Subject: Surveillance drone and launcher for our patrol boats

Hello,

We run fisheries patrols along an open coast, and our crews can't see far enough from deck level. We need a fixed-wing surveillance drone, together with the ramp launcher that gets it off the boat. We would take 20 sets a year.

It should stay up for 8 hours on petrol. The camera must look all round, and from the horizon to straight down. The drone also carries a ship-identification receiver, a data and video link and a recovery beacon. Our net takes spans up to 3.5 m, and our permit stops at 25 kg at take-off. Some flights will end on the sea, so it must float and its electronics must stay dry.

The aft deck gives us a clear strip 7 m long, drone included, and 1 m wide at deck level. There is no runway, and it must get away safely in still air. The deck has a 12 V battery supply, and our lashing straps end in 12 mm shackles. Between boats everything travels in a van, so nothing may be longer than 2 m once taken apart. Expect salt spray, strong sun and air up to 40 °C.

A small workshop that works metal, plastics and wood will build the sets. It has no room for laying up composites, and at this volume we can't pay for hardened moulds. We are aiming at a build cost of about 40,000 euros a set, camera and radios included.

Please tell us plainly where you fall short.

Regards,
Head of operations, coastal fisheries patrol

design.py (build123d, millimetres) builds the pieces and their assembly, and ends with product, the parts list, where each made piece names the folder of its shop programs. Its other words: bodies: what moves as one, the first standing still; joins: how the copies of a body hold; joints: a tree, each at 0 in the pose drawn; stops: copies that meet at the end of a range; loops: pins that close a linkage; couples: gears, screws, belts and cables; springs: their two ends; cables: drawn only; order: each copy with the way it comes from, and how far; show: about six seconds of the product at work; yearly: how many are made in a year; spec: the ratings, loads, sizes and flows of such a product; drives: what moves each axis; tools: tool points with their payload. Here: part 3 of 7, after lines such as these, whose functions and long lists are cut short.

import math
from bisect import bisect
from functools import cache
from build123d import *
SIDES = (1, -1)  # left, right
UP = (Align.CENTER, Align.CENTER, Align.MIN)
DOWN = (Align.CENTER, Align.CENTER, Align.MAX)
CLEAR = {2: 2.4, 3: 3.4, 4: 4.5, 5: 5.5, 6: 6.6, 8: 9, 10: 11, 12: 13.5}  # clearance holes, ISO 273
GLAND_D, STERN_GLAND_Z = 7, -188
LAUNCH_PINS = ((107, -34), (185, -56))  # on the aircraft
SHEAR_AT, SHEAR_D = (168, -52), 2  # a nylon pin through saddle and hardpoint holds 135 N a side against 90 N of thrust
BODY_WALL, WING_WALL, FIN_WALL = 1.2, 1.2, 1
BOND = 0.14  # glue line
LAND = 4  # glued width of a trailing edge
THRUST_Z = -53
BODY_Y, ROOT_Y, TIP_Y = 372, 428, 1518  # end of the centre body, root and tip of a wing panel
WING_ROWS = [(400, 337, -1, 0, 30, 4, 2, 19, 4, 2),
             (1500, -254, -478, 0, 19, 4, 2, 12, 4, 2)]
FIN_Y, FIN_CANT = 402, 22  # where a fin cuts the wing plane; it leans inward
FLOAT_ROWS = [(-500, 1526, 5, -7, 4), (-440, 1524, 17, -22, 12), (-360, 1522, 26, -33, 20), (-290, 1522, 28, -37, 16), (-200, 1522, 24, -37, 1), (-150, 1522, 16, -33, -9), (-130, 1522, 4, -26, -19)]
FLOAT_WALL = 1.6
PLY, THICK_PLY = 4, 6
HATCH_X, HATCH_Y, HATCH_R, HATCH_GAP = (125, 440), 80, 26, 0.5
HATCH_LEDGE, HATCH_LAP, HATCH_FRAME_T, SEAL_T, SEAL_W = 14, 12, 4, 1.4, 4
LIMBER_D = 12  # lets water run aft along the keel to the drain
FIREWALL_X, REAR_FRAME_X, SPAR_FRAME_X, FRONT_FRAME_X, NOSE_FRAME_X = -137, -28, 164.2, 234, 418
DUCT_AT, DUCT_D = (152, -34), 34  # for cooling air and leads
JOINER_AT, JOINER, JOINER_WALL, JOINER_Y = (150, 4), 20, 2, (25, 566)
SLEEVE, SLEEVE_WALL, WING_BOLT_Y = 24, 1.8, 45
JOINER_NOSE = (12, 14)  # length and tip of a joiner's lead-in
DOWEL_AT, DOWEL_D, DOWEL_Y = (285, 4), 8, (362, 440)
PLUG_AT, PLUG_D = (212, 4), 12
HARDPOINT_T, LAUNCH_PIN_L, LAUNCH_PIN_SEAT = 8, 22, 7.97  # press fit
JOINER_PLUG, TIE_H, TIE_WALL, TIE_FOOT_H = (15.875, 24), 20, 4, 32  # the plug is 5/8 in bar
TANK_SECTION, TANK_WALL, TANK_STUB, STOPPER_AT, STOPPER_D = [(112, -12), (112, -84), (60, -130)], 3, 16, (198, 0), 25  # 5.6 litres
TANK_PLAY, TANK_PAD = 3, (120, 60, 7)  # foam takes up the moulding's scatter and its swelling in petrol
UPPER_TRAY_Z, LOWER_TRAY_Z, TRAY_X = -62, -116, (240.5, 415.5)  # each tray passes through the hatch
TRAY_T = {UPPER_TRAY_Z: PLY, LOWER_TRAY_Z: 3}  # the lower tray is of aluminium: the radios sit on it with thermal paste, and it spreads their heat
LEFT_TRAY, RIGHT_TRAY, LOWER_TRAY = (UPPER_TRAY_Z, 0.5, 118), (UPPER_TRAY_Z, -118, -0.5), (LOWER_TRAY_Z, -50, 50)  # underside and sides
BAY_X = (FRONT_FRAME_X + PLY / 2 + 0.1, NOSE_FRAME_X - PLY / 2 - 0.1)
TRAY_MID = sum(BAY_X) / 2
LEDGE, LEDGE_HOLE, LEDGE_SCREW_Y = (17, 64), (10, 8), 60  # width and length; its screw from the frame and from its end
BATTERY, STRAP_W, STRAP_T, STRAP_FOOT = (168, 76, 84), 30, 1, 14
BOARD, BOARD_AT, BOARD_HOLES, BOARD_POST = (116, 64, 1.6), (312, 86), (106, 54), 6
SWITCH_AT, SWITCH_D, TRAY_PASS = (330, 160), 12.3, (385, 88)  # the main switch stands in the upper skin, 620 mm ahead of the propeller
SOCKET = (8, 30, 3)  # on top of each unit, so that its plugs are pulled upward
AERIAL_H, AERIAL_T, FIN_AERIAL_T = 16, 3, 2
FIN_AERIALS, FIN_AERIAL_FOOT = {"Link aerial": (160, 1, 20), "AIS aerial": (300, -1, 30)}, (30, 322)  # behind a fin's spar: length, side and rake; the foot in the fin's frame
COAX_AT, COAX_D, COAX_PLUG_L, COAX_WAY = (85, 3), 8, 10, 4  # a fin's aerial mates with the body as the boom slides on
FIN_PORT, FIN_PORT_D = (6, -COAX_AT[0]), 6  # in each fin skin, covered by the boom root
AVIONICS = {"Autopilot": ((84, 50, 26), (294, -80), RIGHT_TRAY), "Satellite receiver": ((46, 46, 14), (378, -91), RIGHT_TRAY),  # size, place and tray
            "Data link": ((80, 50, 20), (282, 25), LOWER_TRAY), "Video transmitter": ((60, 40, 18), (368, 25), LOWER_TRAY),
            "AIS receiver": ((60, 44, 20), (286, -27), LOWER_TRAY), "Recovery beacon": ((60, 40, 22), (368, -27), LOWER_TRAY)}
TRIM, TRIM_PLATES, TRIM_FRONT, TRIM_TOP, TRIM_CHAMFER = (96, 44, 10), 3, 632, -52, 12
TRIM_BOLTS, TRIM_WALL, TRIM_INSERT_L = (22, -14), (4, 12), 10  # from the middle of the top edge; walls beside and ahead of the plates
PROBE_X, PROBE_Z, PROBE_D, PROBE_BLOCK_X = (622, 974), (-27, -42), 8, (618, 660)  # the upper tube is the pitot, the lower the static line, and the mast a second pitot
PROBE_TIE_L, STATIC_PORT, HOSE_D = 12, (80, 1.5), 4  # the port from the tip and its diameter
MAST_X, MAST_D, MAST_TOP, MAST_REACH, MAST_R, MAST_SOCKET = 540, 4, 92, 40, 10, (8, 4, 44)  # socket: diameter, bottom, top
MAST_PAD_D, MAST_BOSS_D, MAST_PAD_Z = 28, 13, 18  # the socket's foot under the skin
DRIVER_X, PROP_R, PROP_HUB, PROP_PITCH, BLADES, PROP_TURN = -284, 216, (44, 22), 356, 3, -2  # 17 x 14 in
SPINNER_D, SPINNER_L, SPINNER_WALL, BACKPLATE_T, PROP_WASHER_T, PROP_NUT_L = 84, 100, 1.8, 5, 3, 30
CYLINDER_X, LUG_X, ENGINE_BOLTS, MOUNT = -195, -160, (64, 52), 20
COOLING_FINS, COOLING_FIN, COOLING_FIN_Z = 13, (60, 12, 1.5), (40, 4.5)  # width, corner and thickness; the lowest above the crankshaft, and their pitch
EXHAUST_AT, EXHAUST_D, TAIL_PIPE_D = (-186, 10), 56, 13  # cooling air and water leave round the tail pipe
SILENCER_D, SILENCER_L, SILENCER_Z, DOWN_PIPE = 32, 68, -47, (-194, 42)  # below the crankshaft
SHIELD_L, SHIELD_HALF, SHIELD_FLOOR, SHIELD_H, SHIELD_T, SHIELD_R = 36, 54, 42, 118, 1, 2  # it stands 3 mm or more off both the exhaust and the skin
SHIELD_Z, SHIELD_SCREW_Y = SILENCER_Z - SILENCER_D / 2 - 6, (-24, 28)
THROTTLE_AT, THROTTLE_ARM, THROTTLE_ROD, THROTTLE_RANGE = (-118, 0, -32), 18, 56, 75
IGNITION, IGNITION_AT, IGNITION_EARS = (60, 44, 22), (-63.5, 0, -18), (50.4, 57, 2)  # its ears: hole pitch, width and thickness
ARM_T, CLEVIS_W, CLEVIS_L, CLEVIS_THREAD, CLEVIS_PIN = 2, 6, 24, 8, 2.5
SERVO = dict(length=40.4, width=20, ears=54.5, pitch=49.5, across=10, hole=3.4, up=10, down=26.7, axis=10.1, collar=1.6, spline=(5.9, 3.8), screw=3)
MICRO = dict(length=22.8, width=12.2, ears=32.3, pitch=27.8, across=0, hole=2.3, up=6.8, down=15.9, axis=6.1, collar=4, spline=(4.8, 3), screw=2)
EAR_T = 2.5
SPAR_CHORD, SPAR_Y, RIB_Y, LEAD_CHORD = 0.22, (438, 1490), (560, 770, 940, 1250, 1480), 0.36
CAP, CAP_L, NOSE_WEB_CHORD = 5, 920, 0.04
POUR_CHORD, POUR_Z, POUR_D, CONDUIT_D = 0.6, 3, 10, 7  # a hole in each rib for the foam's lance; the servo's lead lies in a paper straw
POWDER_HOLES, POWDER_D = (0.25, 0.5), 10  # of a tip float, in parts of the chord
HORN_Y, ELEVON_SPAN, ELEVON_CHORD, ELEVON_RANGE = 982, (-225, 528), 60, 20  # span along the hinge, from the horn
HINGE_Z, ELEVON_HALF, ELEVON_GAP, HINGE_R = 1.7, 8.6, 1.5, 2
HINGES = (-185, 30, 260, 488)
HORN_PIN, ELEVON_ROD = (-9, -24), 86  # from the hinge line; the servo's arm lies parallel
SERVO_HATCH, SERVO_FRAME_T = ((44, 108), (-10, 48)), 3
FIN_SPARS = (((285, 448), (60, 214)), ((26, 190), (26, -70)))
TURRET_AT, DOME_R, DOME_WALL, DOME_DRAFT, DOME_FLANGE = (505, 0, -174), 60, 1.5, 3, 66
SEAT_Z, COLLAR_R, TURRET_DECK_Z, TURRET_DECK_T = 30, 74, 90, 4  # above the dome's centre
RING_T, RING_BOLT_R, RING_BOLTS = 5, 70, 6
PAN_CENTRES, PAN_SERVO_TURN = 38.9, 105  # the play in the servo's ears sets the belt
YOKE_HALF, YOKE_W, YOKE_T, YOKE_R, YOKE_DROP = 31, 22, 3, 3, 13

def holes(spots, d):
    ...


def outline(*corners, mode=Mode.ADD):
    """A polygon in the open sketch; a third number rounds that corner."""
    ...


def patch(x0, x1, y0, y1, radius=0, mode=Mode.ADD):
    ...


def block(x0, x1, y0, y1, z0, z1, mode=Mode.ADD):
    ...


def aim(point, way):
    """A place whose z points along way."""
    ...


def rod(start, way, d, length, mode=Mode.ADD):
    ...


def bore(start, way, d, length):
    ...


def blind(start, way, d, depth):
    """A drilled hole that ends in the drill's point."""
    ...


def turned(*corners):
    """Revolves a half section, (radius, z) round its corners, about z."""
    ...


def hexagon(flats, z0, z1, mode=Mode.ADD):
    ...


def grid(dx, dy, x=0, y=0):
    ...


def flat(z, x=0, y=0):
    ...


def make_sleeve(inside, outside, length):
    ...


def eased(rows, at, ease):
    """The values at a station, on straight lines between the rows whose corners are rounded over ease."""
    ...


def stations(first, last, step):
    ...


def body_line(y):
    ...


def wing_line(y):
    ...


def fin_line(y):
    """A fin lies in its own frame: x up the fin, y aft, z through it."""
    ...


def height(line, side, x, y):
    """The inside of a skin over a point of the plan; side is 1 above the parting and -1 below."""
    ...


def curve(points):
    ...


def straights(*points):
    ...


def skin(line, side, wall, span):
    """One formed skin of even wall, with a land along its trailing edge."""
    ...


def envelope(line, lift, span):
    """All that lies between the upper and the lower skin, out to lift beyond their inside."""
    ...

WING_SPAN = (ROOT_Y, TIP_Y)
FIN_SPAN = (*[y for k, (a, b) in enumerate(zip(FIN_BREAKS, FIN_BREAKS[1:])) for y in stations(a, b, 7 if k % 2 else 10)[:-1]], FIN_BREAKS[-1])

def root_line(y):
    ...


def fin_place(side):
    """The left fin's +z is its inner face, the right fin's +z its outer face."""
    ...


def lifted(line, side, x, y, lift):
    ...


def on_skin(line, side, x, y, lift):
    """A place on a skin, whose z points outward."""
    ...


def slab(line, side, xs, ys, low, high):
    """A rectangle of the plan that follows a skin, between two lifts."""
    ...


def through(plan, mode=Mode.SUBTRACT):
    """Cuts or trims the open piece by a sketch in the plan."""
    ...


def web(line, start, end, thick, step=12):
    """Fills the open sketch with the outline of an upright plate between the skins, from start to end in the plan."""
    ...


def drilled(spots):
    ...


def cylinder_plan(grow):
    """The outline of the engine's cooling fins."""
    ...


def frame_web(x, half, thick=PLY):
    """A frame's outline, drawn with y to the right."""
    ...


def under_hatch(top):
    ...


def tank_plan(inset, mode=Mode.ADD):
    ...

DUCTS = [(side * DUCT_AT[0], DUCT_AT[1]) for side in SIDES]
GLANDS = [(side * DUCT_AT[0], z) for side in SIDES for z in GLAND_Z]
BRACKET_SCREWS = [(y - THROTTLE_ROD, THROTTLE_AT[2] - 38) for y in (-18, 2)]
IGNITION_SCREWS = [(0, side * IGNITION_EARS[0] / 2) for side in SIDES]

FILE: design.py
def make_spar_frame():
    with BuildPart() as frame:
        with BuildSketch():
            frame_web(SPAR_FRAME_X, BODY_Y - THICK_PLY - BOND)
            under_hatch(JOINER_AT[1] + SLEEVE / 2 + 2)
            tank_plan(-TANK_PLAY, Mode.SUBTRACT)
            holes([(0, height(body_line, -1, SPAR_FRAME_X, 0))], LIMBER_D)
            holes(DUCTS, DUCT_D)
        extrude(amount=PLY)
    return frame.part


def make_front_frame():
    with BuildPart() as frame:
        with BuildSketch():
            frame_web(FRONT_FRAME_X, BODY_Y - THICK_PLY - BOND)
            reach = HATCH_Y + HATCH_LAP + BOND
            ledge = [Vector(y, min(lifted(body_line, 1, FRONT_FRAME_X + way * PLY / 2, y, -HATCH_FRAME_T - 2 * BOND) for way in SIDES)) for y in stations(-reach, reach, 12)]
            add(Face(Wire([curve(ledge), *straights(ledge[-1], Vector(reach, 150), Vector(-reach, 150), ledge[0])])), mode=Mode.SUBTRACT)
            holes(GLANDS, GLAND_D)
        extrude(amount=PLY)
    return frame.part


def make_gland():
    with BuildPart() as gland:
        turned((1.6, 2), (5.5, 2), (5.5, 0), (GLAND_D / 2, 0), (GLAND_D / 2, -PLY - 1), (GLAND_D / 2 - 1, -PLY - 2), (1.6, -PLY - 2))
    return gland.part


def make_nose_frame():
    with BuildPart() as frame:
        with BuildSketch():
            frame_web(NOSE_FRAME_X, 205)
            under_hatch(-18)
            with Locations((0, -88)):
                SlotOverall(150, 30, mode=Mode.SUBTRACT)
            holes([(side * 135, -34) for side in SIDES], DUCT_D)
        extrude(amount=PLY)
    return frame.part


def chord_ends(line, y, nose=5, tail=26):
    return (line(y)[1] + tail, y), (line(y)[0] - nose, y)


BODY_RIB = chord_ends(body_line, BODY_Y - THICK_PLY / 2, 8)
WING_RIB = chord_ends(wing_line, ROOT_Y + THICK_PLY / 2, 8)


def root_rib(line, ends, square, dowel, coax=0):
    with BuildPart() as rib:
        with BuildSketch():
            web(line, *ends, THICK_PLY, 5)
            with Locations((-ends[0][0], 0)):
                with Locations(JOINER_AT):
                    Rectangle(square, square, mode=Mode.SUBTRACT)
                holes([DOWEL_AT], dowel)
                holes([PLUG_AT], PLUG_D + 0.2)
                if coax:
                    holes([COAX_AT], coax)
        extrude(amount=THICK_PLY)
    return rib.part


def make_body_rib():
    return root_rib(body_line, BODY_RIB, SLEEVE + 0.2, DOWEL_D + 0.3, COAX_D + 0.2)


def make_dowel_cap():
    """Closes the dowel's hole to the dry bay."""
    with BuildPart() as cap:
        turned((0, 7), (DOWEL_D / 2 + 3, 7, 2), (DOWEL_D / 2 + 3, 0), (DOWEL_D / 2 + 0.4, 0), (DOWEL_D / 2 + 0.4, 5), (0, 5))
    return cap.part


def square_tube(size, wall, first, last):
    with BuildSketch(Plane.XZ.offset(-first), mode=Mode.PRIVATE) as section:
        Rectangle(size, size)
        Rectangle(size - 2 * wall, size - 2 * wall, mode=Mode.SUBTRACT)
    extrude(section.sketch, first - last)


def make_spar_sleeve():
    with BuildPart() as sleeve:
        square_tube(SLEEVE, SLEEVE_WALL, -BODY_Y, BODY_Y)
        for side in SIDES:
            bore((0, side * WING_BOLT_Y, SLEEVE / 2), (0, 0, -1), CLEAR[4], SLEEVE_WALL)
    return sleeve.part


TANK_X = (REAR_FRAME_X + PLY / 2 + 0.5, FRONT_FRAME_X - PLY / 2 - TANK_PAD[2])


def tank_body(inset):
    with BuildPart(mode=Mode.PRIVATE) as body:
        for more, first, last in ((0, TANK_X[0], TANK_X[1]), (TANK_STUB, TANK_X[0] - 22, TANK_X[0] + 30)):
            with BuildPart() as drum:
                with BuildSketch(Plane.YZ.offset(first + inset)):
                    tank_plan(inset + more)
                extrude(amount=last - first - 2 * inset)
                fillet(drum.edges().group_by(Axis.X)[0] + drum.edges().group_by(Axis.X)[-1], 10 - inset)
        if inset:  # the wall runs evenly round the foot of the stub
            fillet(body.faces().filter_by(Plane.YZ).sort_by(Axis.X)[1].inner_wires()[0].edges(), inset)
    return body.part


def make_fuel_tank():
    with BuildPart() as tank:
        add(tank_body(0))
        add(tank_body(TANK_WALL), mode=Mode.SUBTRACT)
        bore((*STOPPER_AT, TANK_SECTION[0][1]), (0, 0, -1), STOPPER_D, TANK_WALL + 1)
    return tank.part


def make_tank_strip(inset):
    """The foam in a frame's cut-out, as fitted."""
    with BuildPart() as strip:
        with BuildSketch():
            tank_plan(inset - TANK_PLAY)
            tank_plan(inset, Mode.SUBTRACT)
        extrude(amount=PLY)
    return strip.part


STOPPER_TUBES = [(-6, 6), (-6, -6), (6, 0)]  # feed, vent, filling


def make_tank_stopper():
    with BuildPart() as stopper:
        turned((0, 6), (17, 6, 2), (17, 0), (STOPPER_D / 2, 0), (STOPPER_D / 2, -12), (0, -12))
        for x, y in STOPPER_TUBES:
            rod((x, y, -18), (0, 0, 1), 4, 32)
    return stopper.part


def unit_screws(name):
    size, (x, y), _ = AVIONICS[name]
    return [(x + way * size[0] / 4, y) for way in SIDES]


STRAP_Y = BATTERY[1] / 2 + STRAP_T + STRAP_FOOT / 2 + 1
STRAP_SCREWS = [(TRAY_MID, side * STRAP_Y) for side in SIDES]
BOARD_SCREWS = grid(*BOARD_HOLES, *BOARD_AT)
# Each ledge as the frame that it is glued to, the y of its screw, the way it runs from there, and its top.
LEDGES = [(end, side * LEDGE_SCREW_Y, side, UPPER_TRAY_Z) for side in SIDES for end in (0, 1)] + [(0, -27, 1, LOWER_TRAY_Z), (1, -8, 1, LOWER_TRAY_Z)]
TRAY_SCREWS = [(BAY_X[end] + SIDES[end] * LEDGE_HOLE[0], y, z) for end, y, _, z in LEDGES]


def make_tray(tray):
    _, right, left = tray
    with BuildPart() as plate:
        with BuildSketch():
            patch(*TRAY_X, right, left, 3)
            holes([spot for name in AVIONICS if AVIONICS[name][2] == tray for spot in unit_screws(name)], CLEAR[3])
            holes([(x, y) for x, y, z in TRAY_SCREWS if z == tray[0] and right < y < left], CLEAR[3])
            if tray != LOWER_TRAY:
                holes([(x, y) for x, y in STRAP_SCREWS if right < y < left], 4.2)
            if tray == LEFT_TRAY:
                holes(BOARD_SCREWS, CLEAR[3])
                holes([TRAY_PASS], 26)
        extrude(amount=TRAY_T[tray[0]])
    return plate.part


def make_tray_ledge():
    """About its screw; its edge at -x is glued to a frame."""
    x, y = LEDGE_HOLE
    with BuildPart() as ledge:
        with BuildSketch():
            outline((-x, -y), (LEDGE[0] - x, -y, 3), (LEDGE[0] - x, LEDGE[1] - y, 3), (-x, LEDGE[1] - y))
            holes([(0, 0)], 4.2)
        extrude(amount=THICK_PLY)
    return ledge.part


def make_tee_nut():
    with BuildPart() as nut:
        turned((1.5, -1), (6, -1), (6, 0), (2.1, 0), (2.1, PLY - 0.4), (1.5, PLY - 0.4))
    return nut.part

def make_boxed_unit(size):
    """A shielded box on z = 0 with two tapped holes below and its keyed sockets on top."""
    with BuildPart() as box:
        Box(*size, align=UP)
        fillet(box.edges().filter_by(Axis.Z), 3)
        with Locations((size[0] / 2 - SOCKET[0], 0, size[2])):
            Box(*SOCKET, align=UP)
        for way in SIDES:
            bore((way * size[0] / 4, 0, 0), (0, 0, 1), 3, 8)
    return box.part


def make_aerial(length):
    with BuildPart() as aerial:
        with BuildSketch():
            RectangleRounded(length, AERIAL_H, 2)
        extrude(amount=AERIAL_T)
    return aerial.part


def make_battery():
    with BuildPart() as pack:
        Box(*BATTERY, align=UP)
        fillet(pack.edges().filter_by(Axis.X), 3)
    return pack.part


BATTERY_PAD = (60, 32, 6)


def make_pad(size):
    with BuildPart() as pad:
        with BuildSketch():
            RectangleRounded(*size[:2], 4)
        extrude(amount=size[2])
    return pad.part


def make_battery_strap():
    y, top, t = BATTERY[1] / 2, BATTERY[2], STRAP_T
    end = STRAP_Y + STRAP_FOOT / 2 - 1
    half = [(y, top, t), (y, 0, 2 * t), (end, 0), (end, t), (y + t, t, t), (y + t, top + t, 2 * t)]
    with BuildPart() as strap:
        with BuildSketch(Plane.XZ):
            outline(*half, *[(-u, v, *r) for u, v, *r in half[::-1]])
        extrude(amount=STRAP_W / 2, both=True)
        for side in SIDES:
            bore((side * STRAP_Y, 0, 0), (0, 0, 1), CLEAR[3], t)
    return strap.part


def make_power_board():
    with BuildPart() as board:
        with BuildSketch():
            Rectangle(*BOARD[:2])
            holes(grid(*BOARD_HOLES), 3.2)
        extrude(amount=BOARD[2])
    return board.part


TRIM_SCREWS = [(side * TRIM_BOLTS[0], TRIM_TOP + TRIM_BOLTS[1]) for side in SIDES]
TRIM_BACK = TRIM_FRONT - TRIM_PLATES * TRIM[2]


def trim_plan(grow):
    half, low = TRIM[0] / 2 + grow, TRIM_TOP - TRIM[1] - grow
    corners = [(half, TRIM_TOP + grow), (half, low + TRIM_CHAMFER), (half - TRIM_CHAMFER, low)]
    outline(*[(*corner, 2) for corner in corners], *[(-y, z, 2) for y, z in corners[::-1]])


def make_trim_plate():
    with BuildPart() as plate:
        with BuildSketch():
            trim_plan(0)
            holes(TRIM_SCREWS, CLEAR[5])
        extrude(amount=TRIM[2])
    return plate.part


def make_trim_seat():
    """Glued into the nose; the plates lie in its trough and are screwed to its front wall."""
    half, front = TRIM[0] / 2 + TRIM_WALL[0], TRIM_FRONT + TRIM_WALL[1]
    with BuildPart() as seat:
        block(TRIM_BACK, front, -half, half, TRIM_TOP - 2 * TRIM[1], TRIM_TOP - 2)
        add(slab(body_line, -1, (TRIM_BACK - 2, front + 2), (-half - 2, half + 2), -BOND, 60), mode=Mode.SUBTRACT)
        with BuildSketch(Plane.YZ.offset(TRIM_BACK)):
            trim_plan(0.5)
        extrude(amount=TRIM_FRONT - TRIM_BACK, mode=Mode.SUBTRACT)
        for y, z in TRIM_SCREWS:
            bore((TRIM_FRONT, y, z), (1, 0, 0), 6, TRIM_WALL[1])
    return seat.part


def make_probe_tube():
    return make_sleeve(PROBE_D - 2, PROBE_D, PROBE_X[1] - PROBE_X[0])


def make_static_tube():
    long, (back, port) = PROBE_X[1] - PROBE_X[0], STATIC_PORT
    with BuildPart() as tube:
        add(make_probe_tube())
        bore((-PROBE_D / 2, 0, long - back), (1, 0, 0), port, PROBE_D)
    return tube.part


def make_probe_block():
    with BuildPart() as holder:
        block(*PROBE_BLOCK_X, -9, 9, PROBE_Z[1] - 8, 40)
        add(slab(body_line, 1, (PROBE_BLOCK_X[0] - 7, PROBE_BLOCK_X[1] + 7), (-21, 21), -BOND, 70), mode=Mode.SUBTRACT)
        for z in PROBE_Z:
            bore((PROBE_X[0], 0, z), (1, 0, 0), PROBE_D + 0.3, 50)
            bore((PROBE_BLOCK_X[0], 0, z), (1, 0, 0), HOSE_D + 0.1, 50)  # its hose is bonded in
    return holder.part


def make_probe_tie():
    """Leaves the pitot open, and caps the static tube."""
    pitch = PROBE_Z[0] - PROBE_Z[1]
    with BuildPart() as tie:
        with BuildSketch():
            SlotCenterToCenter(pitch, PROBE_D + 3.5, 90)
        extrude(amount=PROBE_TIE_L + 2)
        for way in SIDES:
            bore((0, way * pitch / 2, 0), (0, 0, 1), PROBE_D + 0.3, PROBE_TIE_L + 0.1)
        bore((0, pitch / 2, PROBE_TIE_L), (0, 0, 1), 3, 2)
    return tie.part


MAST_END = MAST_SOCKET[1] - 8


def make_mast():
    with BuildPart() as mast:
        with BuildLine(Plane.XZ) as path:
            FilletPolyline((0, MAST_END), (0, MAST_TOP), (MAST_REACH, MAST_TOP), radius=MAST_R)
        with BuildSketch(Plane.XY.offset(MAST_END)):
            Circle(MAST_D / 2)
            holes([(0, 0)], MAST_D - 1.6)
        sweep(path=path.wire())
    return mast.part


def make_mast_socket():
    d, low, high = MAST_SOCKET
    with BuildPart() as socket:
        turned((MAST_D / 2 + 0.05, low), (d / 2, low), (d / 2, high - 14), (MAST_D / 2 + 0.9, high), (MAST_D / 2 + 0.05, high))
    return socket.part


def make_mast_foot():
    """Glued under the skin, it holds the socket over its whole length."""
    (d, low, high), reach = MAST_SOCKET, MAST_PAD_D / 2 + 7
    with BuildPart() as foot:
        rod((MAST_X, 0, low), (0, 0, 1), MAST_BOSS_D, high - low)
        rod((MAST_X, 0, MAST_PAD_Z), (0, 0, 1), MAST_PAD_D, high - MAST_PAD_Z)
        add(slab(body_line, 1, (MAST_X - reach, MAST_X + reach), (-reach, reach), -BOND, 40), mode=Mode.SUBTRACT)
        bore((MAST_X, 0, low), (0, 0, 1), d + 0.2, high - low)
    return foot.part


# ================================================================ aircraft: engine and propeller (about the crankshaft, x as in the aircraft)
CYLINDER_TOP = COOLING_FIN_Z[0] + (COOLING_FINS - 1) * COOLING_FIN_Z[1] + COOLING_FIN[2]


def make_engine():
    """Crankcase, finned cylinder, plug with its cap, mounting lugs and carburettor."""
    with BuildPart() as engine:
        with Locations(aim((DRIVER_X + 13, 0, 0), (1, 0, 0))):
            Cone(16, 23, CYLINDER_X - 30 - DRIVER_X - 13, align=UP)
        rod((CYLINDER_X - 30, 0, 0), (1, 0, 0), 58, LUG_X - CYLINDER_X + 25)
        rod((CYLINDER_X, 0, 0), (0, 0, 1), 44, CYLINDER_TOP)
        for k in range(COOLING_FINS):
            with BuildSketch(Plane.XY.offset(COOLING_FIN_Z[0] + k * COOLING_FIN_Z[1])):
                add(cylinder_plan(0))
            extrude(amount=COOLING_FIN[2])
        rod((CYLINDER_X + 4, 0, 92), (1, 0, 1.2), 16, 34)
        with BuildSketch(Plane.YZ.offset(LUG_X - 5)):
            RectangleRounded(ENGINE_BOLTS[0] + 14, ENGINE_BOLTS[1] + 14, 7)
            holes(grid(*ENGINE_BOLTS), CLEAR[5])
        extrude(amount=5)
        rod((LUG_X, 0, 0), (1, 0, 0), 30, 30)
        block(THROTTLE_AT[0] - 13, THROTTLE_AT[0] + 13, -15, 15, -15, 15)
        rod((THROTTLE_AT[0] + 4, 15, -6), (0, 1, 0), 4, 8)  # fuel nipple
        bore((THROTTLE_AT[0] + 13, 0, 0), (-1, 0, 0), 15, 8)
        bore((THROTTLE_AT[0], 0, 15), (0, 0, -1), 4.1, 8)
        bore((DRIVER_X, 0, 0), (1, 0, 0), 15.1, 60)
    return engine.part


PROP_STUD = 42


def make_crankshaft():
    with BuildPart() as crank:
        rod((DRIVER_X, 0, 0), (1, 0, 0), 36, 12)
        rod((DRIVER_X, 0, 0), (1, 0, 0), 15, 60)
        rod((DRIVER_X, 0, 0), (-1, 0, 0), 8, PROP_STUD)
    return crank.part


def make_silencer():
    (x, y), (pipe_x, pipe_y) = EXHAUST_AT, DOWN_PIPE
    with BuildPart() as silencer:
        rod((x, -SILENCER_L / 2, SILENCER_Z), (0, 1, 0), SILENCER_D, SILENCER_L)
        rod((pipe_x + 2, 0, SILENCER_Z), (0, 1, 0), 18, pipe_y + 8)
        rod((pipe_x, pipe_y, SILENCER_Z), (0, 0, 1), 14, 37 - SILENCER_Z)
        block(CYLINDER_X - 8, CYLINDER_X + 14, 22, pipe_y + 8, 32, 39.5)
        rod((x, y, SILENCER_Z), (0, 0, -1), TAIL_PIPE_D, 54)
        bore((x, y, SILENCER_Z - 10), (0, 0, -1), TAIL_PIPE_D - 2, 44)
        for post in SHIELD_SCREW_Y:
            rod((x, post, SHIELD_Z), (0, 0, 1), 8, SILENCER_Z - SHIELD_Z)
            bore((x, post, SHIELD_Z), (0, 0, 1), 4, 8)
    return silencer.part


SHIELD_HOLES = [(EXHAUST_AT[1], TAIL_PIPE_D + 7), *[(y, CLEAR[4]) for y in SHIELD_SCREW_Y]]


def make_heat_shield():
    """Bright sheet round the silencer, with cooling air on both faces; its floor lies on z = 0, and x runs across the hull."""
    t, slant, knee = SHIELD_T, SHIELD_T * math.tan(math.radians(22.5)), SHIELD_T + SHIELD_HALF - SHIELD_FLOOR
    half = [(SHIELD_FLOOR, t, SHIELD_R), (SHIELD_HALF, knee, SHIELD_R), (SHIELD_HALF, SHIELD_H), (SHIELD_HALF + t, SHIELD_H), (SHIELD_HALF + t, knee - slant, SHIELD_R + t), (SHIELD_FLOOR + slant, 0, SHIELD_R + t)]
    with BuildPart() as shield:
        with BuildSketch(Plane.XZ):
            outline(*half, *[(-u, v, *r) for u, v, *r in half[::-1]])
        extrude(amount=SHIELD_L / 2, both=True)
        for x, d in SHIELD_HOLES:
            bore((x, 0, 0), (0, 0, 1), d, t)
    return shield.part


def make_ignition():
    _, wide, thick = IGNITION_EARS
    with BuildPart() as box:
        Box(*IGNITION, align=UP)
        fillet(box.edges().filter_by(Axis.Z), 3)
        with BuildSketch():
            RectangleRounded(14, wide, 3)
            holes(IGNITION_SCREWS, 3.2)
        extrude(amount=thick)
    return box.part


def make_ignition_shelf():
    """About the ignition's foot; its back is glued to the rear frame, over the tank."""
    rear, back, half = -IGNITION[0] / 2, REAR_FRAME_X - PLY / 2 - BOND - IGNITION_AT[0], IGNITION_EARS[1] / 2 + 4
    with BuildPart() as shelf:
        block(rear, back, -half, half, -3, 0)
        block(back - 2.5, back, -half, half, -6, 14)
        for side, (x, y) in zip(SIDES, IGNITION_SCREWS):
            with BuildSketch(Plane.XZ.offset(side * (half - 1))):
                outline((rear, 0), (back, 0), (back, 14))
            extrude(amount=1, both=True)
            rod((x, y, 0), (0, 0, -1), 9, 7)
            bore((x, y, 0), (0, 0, -1), 4, 7)
    return shelf.part


def make_throttle_lever():
    with BuildPart() as lever:
        with BuildSketch(Plane.XY.offset(-ARM_T / 2)):
            with Locations((THROTTLE_ARM / 2, 0)):
                SlotCenterToCenter(THROTTLE_ARM, 6)
            holes([(THROTTLE_ARM, 0)], CLEVIS_PIN + 0.1)
        extrude(amount=ARM_T)
        Cylinder(2, THROTTLE_AT[2] - THRUST_Z - 7, align=DOWN)
    return lever.part


def make_backplate():
    rim, step = SPINNER_D / 2, SPINNER_D / 2 - SPINNER_WALL - 0.2
    with BuildPart() as plate:
        turned((4.05, 0), (rim, 0), (rim, 2), (step, 2), (step, BACKPLATE_T), (4.05, BACKPLATE_T))
    return plate.part


def make_propeller():
    """Three blades on a hub that stands on z = 0."""
    stations_out = ((16, 20, 14), (40, 25, 10), (70, 33, 6.5), (110, 36, 4.6), (150, 32, 3.4), (190, 22, 2.4), (PROP_R, 9, 1.4))  # radius, chord, thickness
    with BuildPart(mode=Mode.PRIVATE) as blade:
        for radius, chord, thick in stations_out:
            with BuildSketch(Plane.YZ.offset(radius)):
                with Locations((0, PROP_HUB[1] / 2)):
                    Ellipse(chord / 2, thick / 2, rotation=min(math.degrees(math.atan2(PROP_PITCH, 2 * math.pi * radius)), 36))
        loft()
    with BuildPart() as propeller:
        Cylinder(PROP_HUB[0] / 2, PROP_HUB[1], align=UP)
        with PolarLocations(0, BLADES):
            add(blade.part)
        bore((0, 0, 0), (0, 0, 1), 8.1, PROP_HUB[1])
    return propeller.part


PROP_NUT_Z = BACKPLATE_T + PROP_HUB[1] + PROP_WASHER_T
SPINNER_SEAT = SPINNER_L - 16


def make_prop_washer():
    return make_sleeve(8.4, 30, PROP_WASHER_T)


def make_prop_nut():
    with BuildPart() as nut:
        hexagon(13, 0, PROP_NUT_L)
        bore((0, 0, 0), (0, 0, 1), 8, 15)
        bore((0, 0, 0), (0, 0, 1), 4, PROP_NUT_L)
    return nut.part


def make_spinner():
    r, top = SPINNER_D / 2, SPINNER_L
    with BuildPart() as spinner:
        with BuildSketch(Plane.XZ):
            with BuildLine():
                ThreePointArc((r, 2), (0.77 * r, 0.55 * top), (5.5, top))
                Polyline((5.5, top), (3.9, top), (3.9, SPINNER_SEAT), (CLEAR[4] / 2, SPINNER_SEAT), (CLEAR[4] / 2, PROP_NUT_Z + PROP_NUT_L), (6, PROP_NUT_Z + PROP_NUT_L), (6, top - 12), (11.6, top - 12))
                ThreePointArc((11.6, top - 12), (0.77 * r - SPINNER_WALL - 0.2, 0.55 * top), (r - SPINNER_WALL, BACKPLATE_T + 1))
                Polyline((r - SPINNER_WALL, BACKPLATE_T + 1), (r - SPINNER_WALL, 2), (r, 2))
            make_face()
        revolve(axis=Axis.Z)
        for k in range(BLADES):
            with BuildSketch(Plane.YZ.rotated((0, 0, 360 / BLADES * k)).offset(20)):
                patch(-13.5, 13.5, -10, BACKPLATE_T + PROP_HUB[1] + 0.5, 4)
            extrude(amount=r, mode=Mode.SUBTRACT)
    return spinner.part


# ================================================================ aircraft: servos and linkages
def ear_holes(servo):
    middle = servo["axis"] - servo["length"] / 2
    return sorted({(middle + i * servo["pitch"] / 2, j * servo["across"] / 2 + 0.0) for i in SIDES for j in SIDES})


def spline_top(servo):
    return servo["up"] + servo["collar"] + servo["spline"][1]


def make_servo_case(servo):
    """The ears lie on z = 0, the output is the z axis, and the longer end points to -x."""
    middle = servo["axis"] - servo["length"] / 2
    with BuildPart() as case:
        with BuildSketch(Plane.XY.offset(-servo["down"])):
            with Locations((middle, 0)):
                RectangleRounded(servo["length"], servo["width"], 1)
        extrude(amount=servo["down"] + servo["up"])
        with BuildSketch():
            with Locations((middle, 0)):
                RectangleRounded(servo["ears"], servo["width"], 1.5)
            holes(ear_holes(servo), servo["hole"])
        extrude(amount=EAR_T)
        rod((0, 0, servo["up"]), (0, 0, 1), 11.6, servo["collar"])
        bore((0, 0, servo["up"] + servo["collar"]), (0, 0, -1), servo["spline"][0] + 0.1, 5)
    return case.part


def make_servo_output(servo):
    with BuildPart() as output:
        rod((0, 0, spline_top(servo)), (0, 0, -1), servo["spline"][0], servo["spline"][1] + 5)
        bore((0, 0, spline_top(servo)), (0, 0, -1), servo["screw"], 6)
    return output.part


def make_servo_arm(servo, reach):
    """Its flat lies about the top of the spline and points along x."""
    with BuildPart() as arm:
        with BuildSketch(Plane.XY.offset(-ARM_T / 2)):
            with Locations((reach / 2, 0)):
                SlotCenterToCenter(reach, 5.6)
            holes([(reach, 0)], CLEVIS_PIN + 0.1)
        extrude(amount=ARM_T)
        rod((0, 0, 1.6), (0, 0, -1), servo["spline"][0] + 3, servo["spline"][1] + 1.1)
        bore((0, 0, 0), (0, 0, -1), servo["spline"][0], 5)
        bore((0, 0, 0), (0, 0, 1), CLEAR[servo["screw"]], 5)
    return arm.part


def make_clevis():
    """Its pin is the z axis, and its rod leaves along x."""
    with BuildPart() as clevis:
        with BuildSketch():
            with Locations((5, 0)):
                SlotCenterToCenter(10, 5)
        extrude(amount=CLEVIS_W / 2, both=True)
        block(-3, 10, -3, 3, -ARM_T / 2 - 0.1, ARM_T / 2 + 0.1, Mode.SUBTRACT)
        rod((11, 0, 0), (1, 0, 0), 4.4, CLEVIS_L - 11)
        bore((CLEVIS_L, 0, 0), (-1, 0, 0), 2, CLEVIS_THREAD + 2)
        bore((0, 0, 0), (0, 0, 1), CLEVIS_PIN + 0.05, CLEVIS_W)
        bore((0, 0, 0), (0, 0, -1), 2, CLEVIS_W)
    return clevis.part


CLEVIS_SHOULDER = CLEVIS_W / 2 + ARM_T / 2 + 0.1


def make_clevis_pin():
    """A shoulder screw that tightens on the far cheek."""
    with BuildPart() as pin:
        turned((0, 1.8), (2.1, 1.8), (2.1, 0.05), (CLEVIS_PIN / 2, 0.05), (CLEVIS_PIN / 2, -CLEVIS_SHOULDER), (1, -CLEVIS_SHOULDER), (1, -CLEVIS_W), (0, -CLEVIS_W))
        hexagon(1.5, 0.6, 1.8, Mode.SUBTRACT)
    return pin.part


def rod_length(pins):
    return pins - 2 * (CLEVIS_L - CLEVIS_THREAD)


def make_pushrod(pins):
    with BuildPart() as pushrod:
        Cylinder(1, rod_length(pins), align=DOWN)
    return pushrod.part


THROTTLE_SERVO = Pos(THROTTLE_AT[0], -THROTTLE_ROD, THROTTLE_AT[2] - spline_top(MICRO)) * Rot(0, 0, 180)


def make_throttle_bracket():
    wall, top = FIREWALL_X + THICK_PLY / 2, THROTTLE_SERVO.position.Z
    ends = (-THROTTLE_ROD - 24, -THROTTLE_ROD + 10)
    with BuildPart() as bracket:
        block(wall, THROTTLE_AT[0] + 24, *ends, top - 7, top)
        block(wall, wall + 3, *ends, top - 30, top)
        fillet(bracket.edges().filter_by(Axis.Y).sort_by_distance((wall + 3, sum(ends) / 2, top - 7))[0], 4)
        with BuildSketch(Plane(THROTTLE_SERVO)):
            patch(MICRO["axis"] - MICRO["length"] - 0.3, MICRO["axis"] + 0.3, -MICRO["width"] / 2 - 0.3, MICRO["width"] / 2 + 0.3)
            with Locations(*ear_holes(MICRO)):
                Circle(0.85)
        extrude(amount=-7, mode=Mode.SUBTRACT)
        for y, z in BRACKET_SCREWS:
            rod((wall, y, z), (1, 0, 0), 9, 7)
            bore((wall, y, z), (1, 0, 0), 4, 5.5)
    return bracket.part


# ================================================================ aircraft: wings (the left one; the right one mirrors it)
HINGE_SWEEP = math.degrees(math.atan2(WING_ROWS[0][2] - WING_ROWS[1][2], WING_ROWS[1][0] - WING_ROWS[0][0]))
HINGE_X = wing_line(HORN_Y)[1] - LAND + ELEVON_CHORD / math.cos(math.radians(HINGE_SWEEP))
ELEVON_ARM = math.hypot(*HORN_PIN)
HORN_LEAN = math.degrees(math.atan2(HORN_PIN[1], HORN_PIN[0]))


def hinge_frame(side=1):
    """At the horn: y runs along the hinge to the left, x points forward."""
    return Pos(HINGE_X, side * HORN_Y, HINGE_Z) * Rot(0, 0, side * HINGE_SWEEP)


def from_hinge(x, y):
    point = (hinge_frame() * Pos(x, y, 0)).position
    return point.X, point.Y


def chord_point(part, y):
    nose, tail = wing_line(y)[:2]
    return nose + (tail - nose) * part, y


def hinge_point(x, y):
    """The point x ahead of the hinge line at the span y."""
    turn = math.radians(HINGE_SWEEP)
    return from_hinge(x, (y - HORN_Y - x * math.sin(turn)) / math.cos(turn))


def servo_hatch_plan(grow):
    (x0, x1), (y0, y1) = SERVO_HATCH
    with BuildSketch(Plane(hinge_frame()), mode=Mode.PRIVATE) as plan:
        patch(x0 - grow, x1 + grow, y0 - grow, y1 + grow, 6 + grow)
    return plan.sketch


def wing_openings(side):
    with BuildSketch(Plane(hinge_frame()), mode=Mode.PRIVATE) as plan:
        patch(-ELEVON_CHORD - 30, -1, ELEVON_SPAN[0] - ELEVON_GAP - 1.5, ELEVON_SPAN[1] + ELEVON_GAP + 1.5, 5)
    return plan.sketch + servo_hatch_plan(0) if side < 0 else plan.sketch


@cache
def make_wing_skin(side):
    with BuildPart() as panel:
        add(skin(wing_line, side, WING_WALL, WING_SPAN))
        through(wing_openings(side))
    return panel.part


MAIN_SPAR = [chord_point(SPAR_CHORD, y) for y in SPAR_Y]
REAR_SPAR_X = HINGE_R + 0.4 + THICK_PLY / 2
REAR_SPAR = [hinge_point(REAR_SPAR_X, y) for y in SPAR_Y]


def make_main_spar():
    with BuildPart() as spar:
        with BuildSketch():
            web(wing_line, *MAIN_SPAR, THICK_PLY, 100)
        extrude(amount=THICK_PLY)
    return spar.part


def make_spar_cap():
    with BuildPart() as cap:
        Box(CAP, CAP, CAP_L, align=UP)
    return cap.part


def cap_place(face, side):
    """On the main spar's front, under the upper (1) or over the lower skin (-1)."""
    root, tip = [Vector(end) for end in MAIN_SPAR]
    run = (tip - root).normalized()
    ahead = Vector(run.Y, -run.X)
    ends = []
    for middle in [root + run * s + ahead * (THICK_PLY / 2 + BOND + CAP / 2) for s in (0, CAP_L)]:
        edge = middle + ahead * (CAP / 2)
        ends.append(Vector(middle.X, side * middle.Y, height(wing_line, face, edge.X, edge.Y) - face * (CAP / 2 + 2 * BOND)))
    return Plane(ends[0], (ahead.X, side * ahead.Y, 0), ends[1] - ends[0]).location


NOSE_WEB = [chord_point(NOSE_WEB_CHORD, y) for y in SPAR_Y]


def make_nose_web():
    """Both skins are glued to it just behind their leading seam."""
    with BuildPart() as spar:
        with BuildSketch():
            web(wing_line, *NOSE_WEB, PLY, 100)
        extrude(amount=PLY)
    return spar.part


def make_rear_spar():
    horn = math.dist(REAR_SPAR[0], from_hinge(REAR_SPAR_X, 0))
    with BuildPart() as spar:
        with BuildSketch():
            web(wing_line, *REAR_SPAR, THICK_PLY, 100)
            holes([(horn + s, HINGE_Z) for s in HINGES], 2 * HINGE_R + 0.2)
        extrude(amount=THICK_PLY)
    return spar.part


def make_wing_root_rib():
    return root_rib(wing_line, WING_RIB, JOINER + 0.2, DOWEL_D + 0.2)


def rib_ends(y):
    return (hinge_point(REAR_SPAR_X, y)[0] + 4.6, y), (chord_point(SPAR_CHORD, y)[0] - 4.8, y)


def lead_way(y):
    return (*chord_point(LEAD_CHORD if y > JOINER_Y[1] else 0.5, y), 4)


def make_wing_rib(k):
    y = RIB_Y[k]
    rear, front = rib_ends(y)
    with BuildPart() as rib:
        with BuildSketch():
            web(wing_line, rear, front, PLY)
            with Locations((-rear[0], 0)):
                holes([(lead_way(y)[0], lead_way(y)[2])], 12)
                holes([(chord_point(POUR_CHORD, y)[0], POUR_Z)], POUR_D)
                if y < JOINER_Y[1]:
                    with Locations(JOINER_AT):
                        Rectangle(JOINER + 0.2, JOINER + 0.2, mode=Mode.SUBTRACT)
        extrude(amount=PLY)
    return rib.part


def make_joiner():
    with BuildPart() as joiner:
        square_tube(JOINER, JOINER_WALL, *JOINER_Y)
        bore((0, WING_BOLT_Y, JOINER / 2), (0, 0, -1), CLEAR[4], JOINER_WALL)
    return joiner.part


def make_joiner_plug():
    size, length = JOINER_PLUG
    with BuildPart() as plug:
        Box(size, length, size)
        bore((0, 0, size / 2), (0, 0, -1), 4, size)
    return plug.part


def make_joiner_nose():
    """Leads a joiner into the sleeve; its spigot lies above z = 0."""
    long, tip = JOINER_NOSE
    with BuildPart() as nose:
        for z, size in ((-long, tip), (0, JOINER)):
            with BuildSketch(Plane.XY.offset(z)):
                Rectangle(size, size)
        loft()
        Box(JOINER - 2 * JOINER_WALL - 0.25, JOINER - 2 * JOINER_WALL - 0.25, 7, align=UP)
    return nose.part


def make_spar_tie():
    """Leads the main spar's load into the joiner and the two ribs that sit on it."""
    (x0, y0), (x1, y1) = MAIN_SPAR
    sweep = (x1 - x0) / (y1 - y0)
    rear, first, last = JOINER_AT[0] + JOINER / 2 + BOND, ROOT_Y + THICK_PLY + BOND, RIB_Y[0] - PLY / 2 - BOND
    root, tip = [x0 + sweep * (y - y0) - (THICK_PLY / 2 + BOND) * math.hypot(1, sweep) for y in (first, last)]
    inner = [x0 + sweep * (y - y0) - (THICK_PLY / 2 + TIE_WALL) * math.hypot(1, sweep) for y in (first + TIE_WALL, last - 35)]
    with BuildPart() as tie:
        with BuildSketch():
            outline((rear, first), (root, first), (tip, last), (rear, last))
            outline((rear + TIE_WALL, first + TIE_WALL, 3), (inner[0], first + TIE_WALL, 3), (inner[1], last - 35, 6), (rear + TIE_WALL, last - 35, 6), mode=Mode.SUBTRACT)
        extrude(amount=TIE_H / 2, both=True)
        with BuildSketch():
            outline((rear, first), (root, first), (root + sweep * TIE_WALL, first + TIE_WALL), (rear, first + TIE_WALL))
        extrude(amount=TIE_FOOT_H / 2, both=True)
        bore((PLUG_AT[0], first, 0), (0, 1, 0), PLUG_D + 6, TIE_WALL)
    return tie.part


# The servo's lead, from the wing plug over the joiner and through the ribs to the servo's bay.
WING_LEAD = [(PLUG_AT[0], ROOT_Y + THICK_PLY + 3, PLUG_AT[1]), (PLUG_AT[0] - 4, 458, 7), (172, 488, 19), (128, 504, 17), *[lead_way(y) for y in RIB_Y[:3]],
             *[tuple((hinge_frame() * Pos(ELEVON_ROD + ahead, y, 0)).position) for ahead, y in ((40, -30), (36, 18), (22, 34), (SERVO["axis"], 36))]]


def headings(spots, taut=False):
    """The direction of a cable at each of its points."""
    legs = [b - a for a, b in zip(spots, spots[1:])]
    return [legs[0], *[a + b if taut else a / a.length**2 + b / b.length**2 for a, b in zip(legs, legs[1:])], legs[-1]]


@cache
def make_wing_core():
    """Poured bay by bay from the tip, while the closed wing lies in its cradles; a waxed block keeps the servo's bay free."""
    span, (hatch_x, hatch_y) = (ROOT_Y + THICK_PLY + 2 * BOND, RIB_Y[-1] - PLY / 2 - BOND), SERVO_HATCH
    spots = [Vector(spot) for spot in WING_LEAD]
    to_the_bay = list(zip(spots, headings(spots)))[:-2]
    with BuildPart() as core:
        add(envelope(wing_line, -BOND, span))
        for spar, keep in ((MAIN_SPAR, 1), (REAR_SPAR, -1)):
            run = Vector(spar[1]) - Vector(spar[0])
            split(bisect_by=Plane(Vector(spar[0]), z_dir=Vector(-run.Y, run.X) * keep).offset(THICK_PLY / 2 + 2 * BOND))
        for y in RIB_Y[:-1]:
            with BuildSketch(Plane.XZ.offset(-y)):
                patch(*wing_line(y)[:2], -40, 40)
                holes([(chord_point(POUR_CHORD, y)[0], POUR_Z)], POUR_D - 2 * BOND)
            extrude(amount=PLY / 2 + BOND, both=True, mode=Mode.SUBTRACT)
        with Locations((JOINER_AT[0], 0, JOINER_AT[1])):
            Box(JOINER + 4 * BOND, 2 * (JOINER_Y[1] + BOND), JOINER + 2 * BOND, mode=Mode.SUBTRACT)
        add(flat(JOINER_AT[1]) * make_spar_tie(), mode=Mode.SUBTRACT)
        bore((PLUG_AT[0], ROOT_Y, PLUG_AT[1]), (0, 1, 0), PLUG_D + 5, 12)
        with BuildSketch(Plane(hinge_frame()), mode=Mode.PRIVATE) as bay:
            patch(hatch_x[0] - 8, 2 * hatch_x[1], hatch_y[0] - 8, hatch_y[1] + 8, 8)
        through(bay.sketch)
        with Locations(*[hinge_frame() * aim((0, s, 0), (1, 0, 0)) for s in HINGES]):  # drilled for the hinges
            Cylinder(HINGE_R + 0.1, 24, align=UP, mode=Mode.SUBTRACT)
        with BuildLine(mode=Mode.PRIVATE) as straw:
            for (start, leaving), (end, arriving) in zip(to_the_bay, to_the_bay[1:]):
                Spline(start, end, tangents=(leaving, arriving))
        with BuildSketch(Plane(spots[0], z_dir=headings(spots)[0])):
            Circle(CONDUIT_D / 2)
        sweep(path=straw.wire(), mode=Mode.SUBTRACT)
    return core.part


def make_dowel():
    with BuildPart() as dowel:
        Cylinder(DOWEL_D / 2, DOWEL_Y[1] - DOWEL_Y[0], align=UP)
        chamfer(dowel.edges().filter_by(GeomType.CIRCLE), 1)
    return dowel.part


def make_wing_socket():
    with BuildPart() as socket:
        turned((0, -3), (8, -3), (8, 0), (PLUG_D / 2, 0), (PLUG_D / 2, 34), (4.1, 34), (4.1, 20), (0, 20))
    return socket.part


def make_wing_plug():
    reach = ROOT_Y - BODY_Y + 2 * THICK_PLY
    with BuildPart() as plug:
        turned((0, -3), (8, -3), (8, 0), (PLUG_D / 2, 0), (PLUG_D / 2, reach - 35), (4, reach - 35), (4, reach - 22), (3, reach - 21), (0, reach - 21))
    return plug.part


def float_body(wall):
    first, last = (FLOAT_ROWS[1][0], FLOAT_ROWS[-1][0] - 12) if wall else (FLOAT_ROWS[0][0], FLOAT_ROWS[-1][0])
    with BuildPart(mode=Mode.PRIVATE) as body:
        for x in stations(first, last, 14):
            y, half, low, high = eased(FLOAT_ROWS, x, 20)
            with BuildSketch(Plane.YZ.offset(x)):
                with Locations((y, (low + high) / 2)):
                    Ellipse((high - low) / 2 - wall + 0.01, half - wall, rotation=-90)
        loft()
    return body.part


@cache
def make_tip_float():
    inboard = FLOAT_ROWS[3][1] - FLOAT_ROWS[3][2] - 5
    with BuildPart() as pod:
        add(float_body(0))
        with BuildPart(mode=Mode.SUBTRACT):
            add(float_body(FLOAT_WALL))
            block(FLOAT_ROWS[0][0], wing_line(inboard)[0] + 6, inboard, TIP_Y + BOND + FLOAT_WALL, -14, 40, Mode.SUBTRACT)
        with Locations((0.35, 0, 0)):  # the socket has more room at the leading edge
            add(envelope(wing_line, WING_WALL + 1.5 * BOND, (inboard, TIP_Y + BOND)), mode=Mode.SUBTRACT)
        for part in POWDER_HOLES:
            bore((*chord_point(part, TIP_Y), 1), (0, 1, 0), POWDER_D, 6)
    return pod.part


def make_float_plug():
    with BuildPart() as plug:
        turned((0, 1), (POWDER_D / 2 + 1.5, 1), (POWDER_D / 2 + 1.5, 0), (POWDER_D / 2 - 0.05, 0), (POWDER_D / 2 - 0.05, -3), (0, -3))
    return plug.part


ELEVON_SECTION = [(-HINGE_R - 0.4, 0), (-5.6, ELEVON_HALF), (-ELEVON_CHORD, 1.2 - HINGE_Z), (-ELEVON_CHORD, -1.2 - HINGE_Z), (-5.6, -ELEVON_HALF)]
HORN_POST = 4


def make_elevon(side):
    with BuildPart() as elevon:
        with BuildSketch(Plane.XZ.offset(-side * ELEVON_SPAN[0])):
            outline(*ELEVON_SECTION)
        extrude(amount=side * (ELEVON_SPAN[0] - ELEVON_SPAN[1]))
        for s in HINGES:
            blind((0, side * s, 0), (-1, 0, 0), 2 * HINGE_R + 0.2, 24)
        blind((HORN_PIN[0], 0, -ELEVON_HALF), (0, 0, 1), HORN_POST + 0.1, 13)
    return elevon.part


def make_hinge_half(way):
    """One half of a pinned point hinge about y: the fork (1) points forward, the tongue (-1) aft."""
    with BuildPart() as half:
        rod((0, -HINGE_R, 0), (0, 1, 0), 2 * HINGE_R, 2 * HINGE_R)
        bore((0, -0.75, 0), (0, 1, 0), 2 * HINGE_R, 1.5) if way > 0 else [bore((0, k * 0.7, 0), (0, k, 0), 2 * HINGE_R, HINGE_R) for k in SIDES]
        rod((way * (HINGE_R + 0.1), 0, 0), (way, 0, 0), 2 * HINGE_R, 20)
        for y0, y1 in ((0.75, 1.6), (-1.6, -0.75)) if way > 0 else ((-0.7, 0.7),):
            block(0, way * 4, y0, y1, -1, 1)
    return half.part


def make_horn():
    with BuildPart() as horn:
        rod((HORN_PIN[0], 0, HORN_PIN[1] + 7), (0, 0, 1), HORN_POST, -HORN_PIN[1] - 7 + 12.5 - ELEVON_HALF)
        with BuildSketch(Plane.XZ):
            with Locations((HORN_PIN[0], HORN_PIN[1] + 4.5)):
                SlotCenterToCenter(9, 5.6, 90)
            holes([HORN_PIN], CLEVIS_PIN + 0.1)
        extrude(amount=ARM_T / 2, both=True)
    return horn.part


def elevon_servo(side=1):
    return hinge_frame(side) * Plane((ELEVON_ROD, side * spline_top(SERVO), 0), (1, 0, 0), (0, -side, 0)).location


def under_servo(low, high):
    x, y = from_hinge(sum(SERVO_HATCH[0]) / 2, sum(SERVO_HATCH[1]) / 2)
    return slab(wing_line, -1, (x - 50, x + 50), (y - 49, y + 49), low, high)


SERVO_HATCH_CORNERS = [(x + i * 5, y + j * 5) for x, i in zip(SERVO_HATCH[0], SIDES) for y, j in zip(SERVO_HATCH[1], SIDES)]


def servo_hatch_screws(lift):
    return [on_skin(wing_line, -1, *from_hinge(x, y), lift) for x, y in SERVO_HATCH_CORNERS]


@cache
def make_servo_frame():
    with BuildPart() as frame:
        add(under_servo(-BOND - SERVO_FRAME_T, -BOND))
        with BuildSketch(Plane(hinge_frame()), mode=Mode.PRIVATE) as lugs:
            with Locations(*SERVO_HATCH_CORNERS):
                Circle(4.5)
        through(servo_hatch_plan(7) - (servo_hatch_plan(-2) - lugs.sketch), Mode.INTERSECT)
        with Locations(*servo_hatch_screws(-1.2)):
            Cylinder(3.2, 6, align=DOWN)
        drilled([(place, 1.75, 9) for place in servo_hatch_screws(1)])
    return frame.part

@cache
def make_servo_hatch():
    middle = SERVO["axis"] - SERVO["length"] / 2
    with BuildPart() as hatch:
        add(under_servo(-BOND, WING_WALL))
        through(servo_hatch_plan(-0.4), Mode.INTERSECT)
        with BuildPart():  # posts for the servo's ears
            with BuildSketch(Plane(elevon_servo())):
                for way in SIDES:
                    patch(middle + way * (SERVO["length"] / 2 + 0.3), middle + way * (SERVO["ears"] / 2 + 1.5), -17, SERVO["width"] / 2 - 0.5)
                holes(ear_holes(SERVO), 2.3)
            extrude(amount=-9)
            add(under_servo(0.4, 12), mode=Mode.SUBTRACT)
        with BuildSketch(Plane(hinge_frame()), mode=Mode.PRIVATE) as slot:
            patch(ELEVON_ROD - 24, ELEVON_ROD + 6, -2.5, 2.5, 2)
        through(slot.sketch)
        drilled([(place, 2.5, 4) for place in servo_hatch_screws(WING_WALL + 1)])
    return hatch.part


def mirrored(place, side):
    """The same place on the other wing, for a piece that is round about its z."""
    origin, out = place.position, place.z_axis.direction
    return aim((origin.X, side * origin.Y, origin.Z), (out.X, side * out.Y, out.Z))


# ================================================================ aircraft: fins and boom roots
def fin_skin_holes(side):
    return [(on_skin(fin_line, side, *FIN_PORT, FIN_WALL + 1), FIN_PORT_D, 4)]


def make_fin_skin(side):
    with BuildPart() as half:
        add(skin(fin_line, side, FIN_WALL, FIN_SPAN))
        drilled(fin_skin_holes(side))
    return half.part


def on_fin_aerial(name, up, beside, lift):
    """A point in the fin's frame, from the aerial's foot; lift is from the inside of the outer skin."""
    _, side, rake = FIN_AERIALS[name]
    x, y, _ = Vector(FIN_AERIAL_FOOT) + Vector(up, beside).rotate(Axis.Z, rake)
    return Vector(x, y, lifted(fin_line, -side, x, y, lift))


def make_fin_aerial(name):
    """As it lies on the skin."""
    corners = [(way * AERIAL_H / 2, lift) for way, lift in ((1, -BOND), (-1, -BOND), (-1, -BOND - FIN_AERIAL_T), (1, -BOND - FIN_AERIAL_T))]
    with BuildPart() as aerial:
        add(Solid.make_loft([Wire.make_polygon([on_fin_aerial(name, up, *corner) for corner in corners]) for up in stations(0, FIN_AERIALS[name][0], 10)]))
    return aerial.part


def make_aerial_socket():
    with BuildPart() as socket:
        turned((0, -8), (2.5, -8), (2.5, -2), (COAX_D / 2 + 2, -2), (COAX_D / 2 + 2, 0), (COAX_D / 2, 0), (COAX_D / 2, THICK_PLY), (2.4, THICK_PLY), (2.4, 1), (0, 1))
    return socket.part


def make_aerial_plug():
    with BuildPart() as plug:
        turned((0, -4.5), (1.5, -4.5), (2, -4), (2, 0), (COAX_D / 2, 0), (COAX_D / 2, COAX_PLUG_L), (0, COAX_PLUG_L))
    return plug.part


def make_fin_spar(k):
    with BuildPart() as spar:
        with BuildSketch():
            web(fin_line, *FIN_SPARS[k], PLY)
        extrude(amount=PLY)
    return spar.part


def hardpoint_plan(grow=0.0):
    (x0, z0), (x1, z1) = LAUNCH_PINS
    with BuildSketch(mode=Mode.PRIVATE) as plan:
        outline((x0 - 12, z0 - 9, 9), (x0 + 30, z0 - 9, 12), (x1 - 6, z1 - 11, 9), (x1 + 13, z1 - 7, 9), (x1 + 42, -9, 14), (DOWEL_AT[0] + 11, -7, 6), (DOWEL_AT[0] + 11, 15, 6), (PLUG_AT[0], 19, 100), (JOINER_AT[0] - 16, 18, 5), (x0 - 10, -8, 10))
        if grow:
            offset(amount=grow)
    return plan.sketch


def make_hardpoint():
    with BuildPart() as plate:
        with BuildSketch():
            add(hardpoint_plan())
            with Locations(JOINER_AT):
                Rectangle(JOINER + 0.3, JOINER + 0.3, mode=Mode.SUBTRACT)
            holes([DOWEL_AT], DOWEL_D + 0.3)
            holes([PLUG_AT], PLUG_D + 3)
            holes(LAUNCH_PINS, LAUNCH_PIN_SEAT)
            holes([SHEAR_AT], SHEAR_D + 0.1)
        extrude(amount=HARDPOINT_T)
    return plate.part


BOOM_ROOT_Y = (BODY_Y + 0.15, ROOT_Y - 0.15)


@cache
def make_boom_root():
    """Carries fin and hardpoint, and is pinned between body and wing by the joiner and the dowel."""
    first, last = BOOM_ROOT_Y
    inboard = Plane.XZ.offset(-BODY_Y)
    with BuildPart() as root:
        add(envelope(root_line, WING_WALL, (first, last)))
        add(fin_place(1) * envelope(fin_line, FIN_WALL + 0.2, tuple(stations(FIN_SPAN[0] - 0.5, 30, 8))), mode=Mode.SUBTRACT)  # the bed of the fin's boom
        with BuildSketch(inboard):
            with Locations(JOINER_AT):
                Rectangle(JOINER + 0.4, JOINER + 0.4)
            with Locations(DOWEL_AT):
                Circle(DOWEL_D / 2 + 0.2)
            patch(JOINER_AT[0] + 16, DOWEL_AT[0] - 10, -11, 17, 6)
            patch(DOWEL_AT[0] + 9, DOWEL_AT[0] + 22, -5, 9, 4)
        extrude(amount=BODY_Y - ROOT_Y, mode=Mode.SUBTRACT)
        extrude(inboard * hardpoint_plan(0.2), -HARDPOINT_T - 0.3, mode=Mode.SUBTRACT)
        for d, depth in ((COAX_D + 0.2, COAX_PLUG_L + BOND), (COAX_WAY, FIN_Y - 4 - first)):  # the aerial's plug, and its lead's way into the fin
            bore((COAX_AT[0], first, COAX_AT[1]), (0, 1, 0), d, depth)
    return root.part


# ================================================================ aircraft: camera turret (about the dome's centre)
TURRET = Pos(TURRET_AT)
PAN_SERVO = Pos(-PAN_CENTRES, 0, TURRET_DECK_Z) * Rot(0, 0, PAN_SERVO_TURN)
TILT_SERVO = Plane((0, -YOKE_HALF - YOKE_T - EAR_T, 0), (0, 0, -1), (0, 1, 0)).location
RING_SCREWS = [(RING_BOLT_R * math.cos(a), RING_BOLT_R * math.sin(a)) for a in [2 * math.pi * (k + 0.5) / RING_BOLTS for k in range(RING_BOLTS)]]
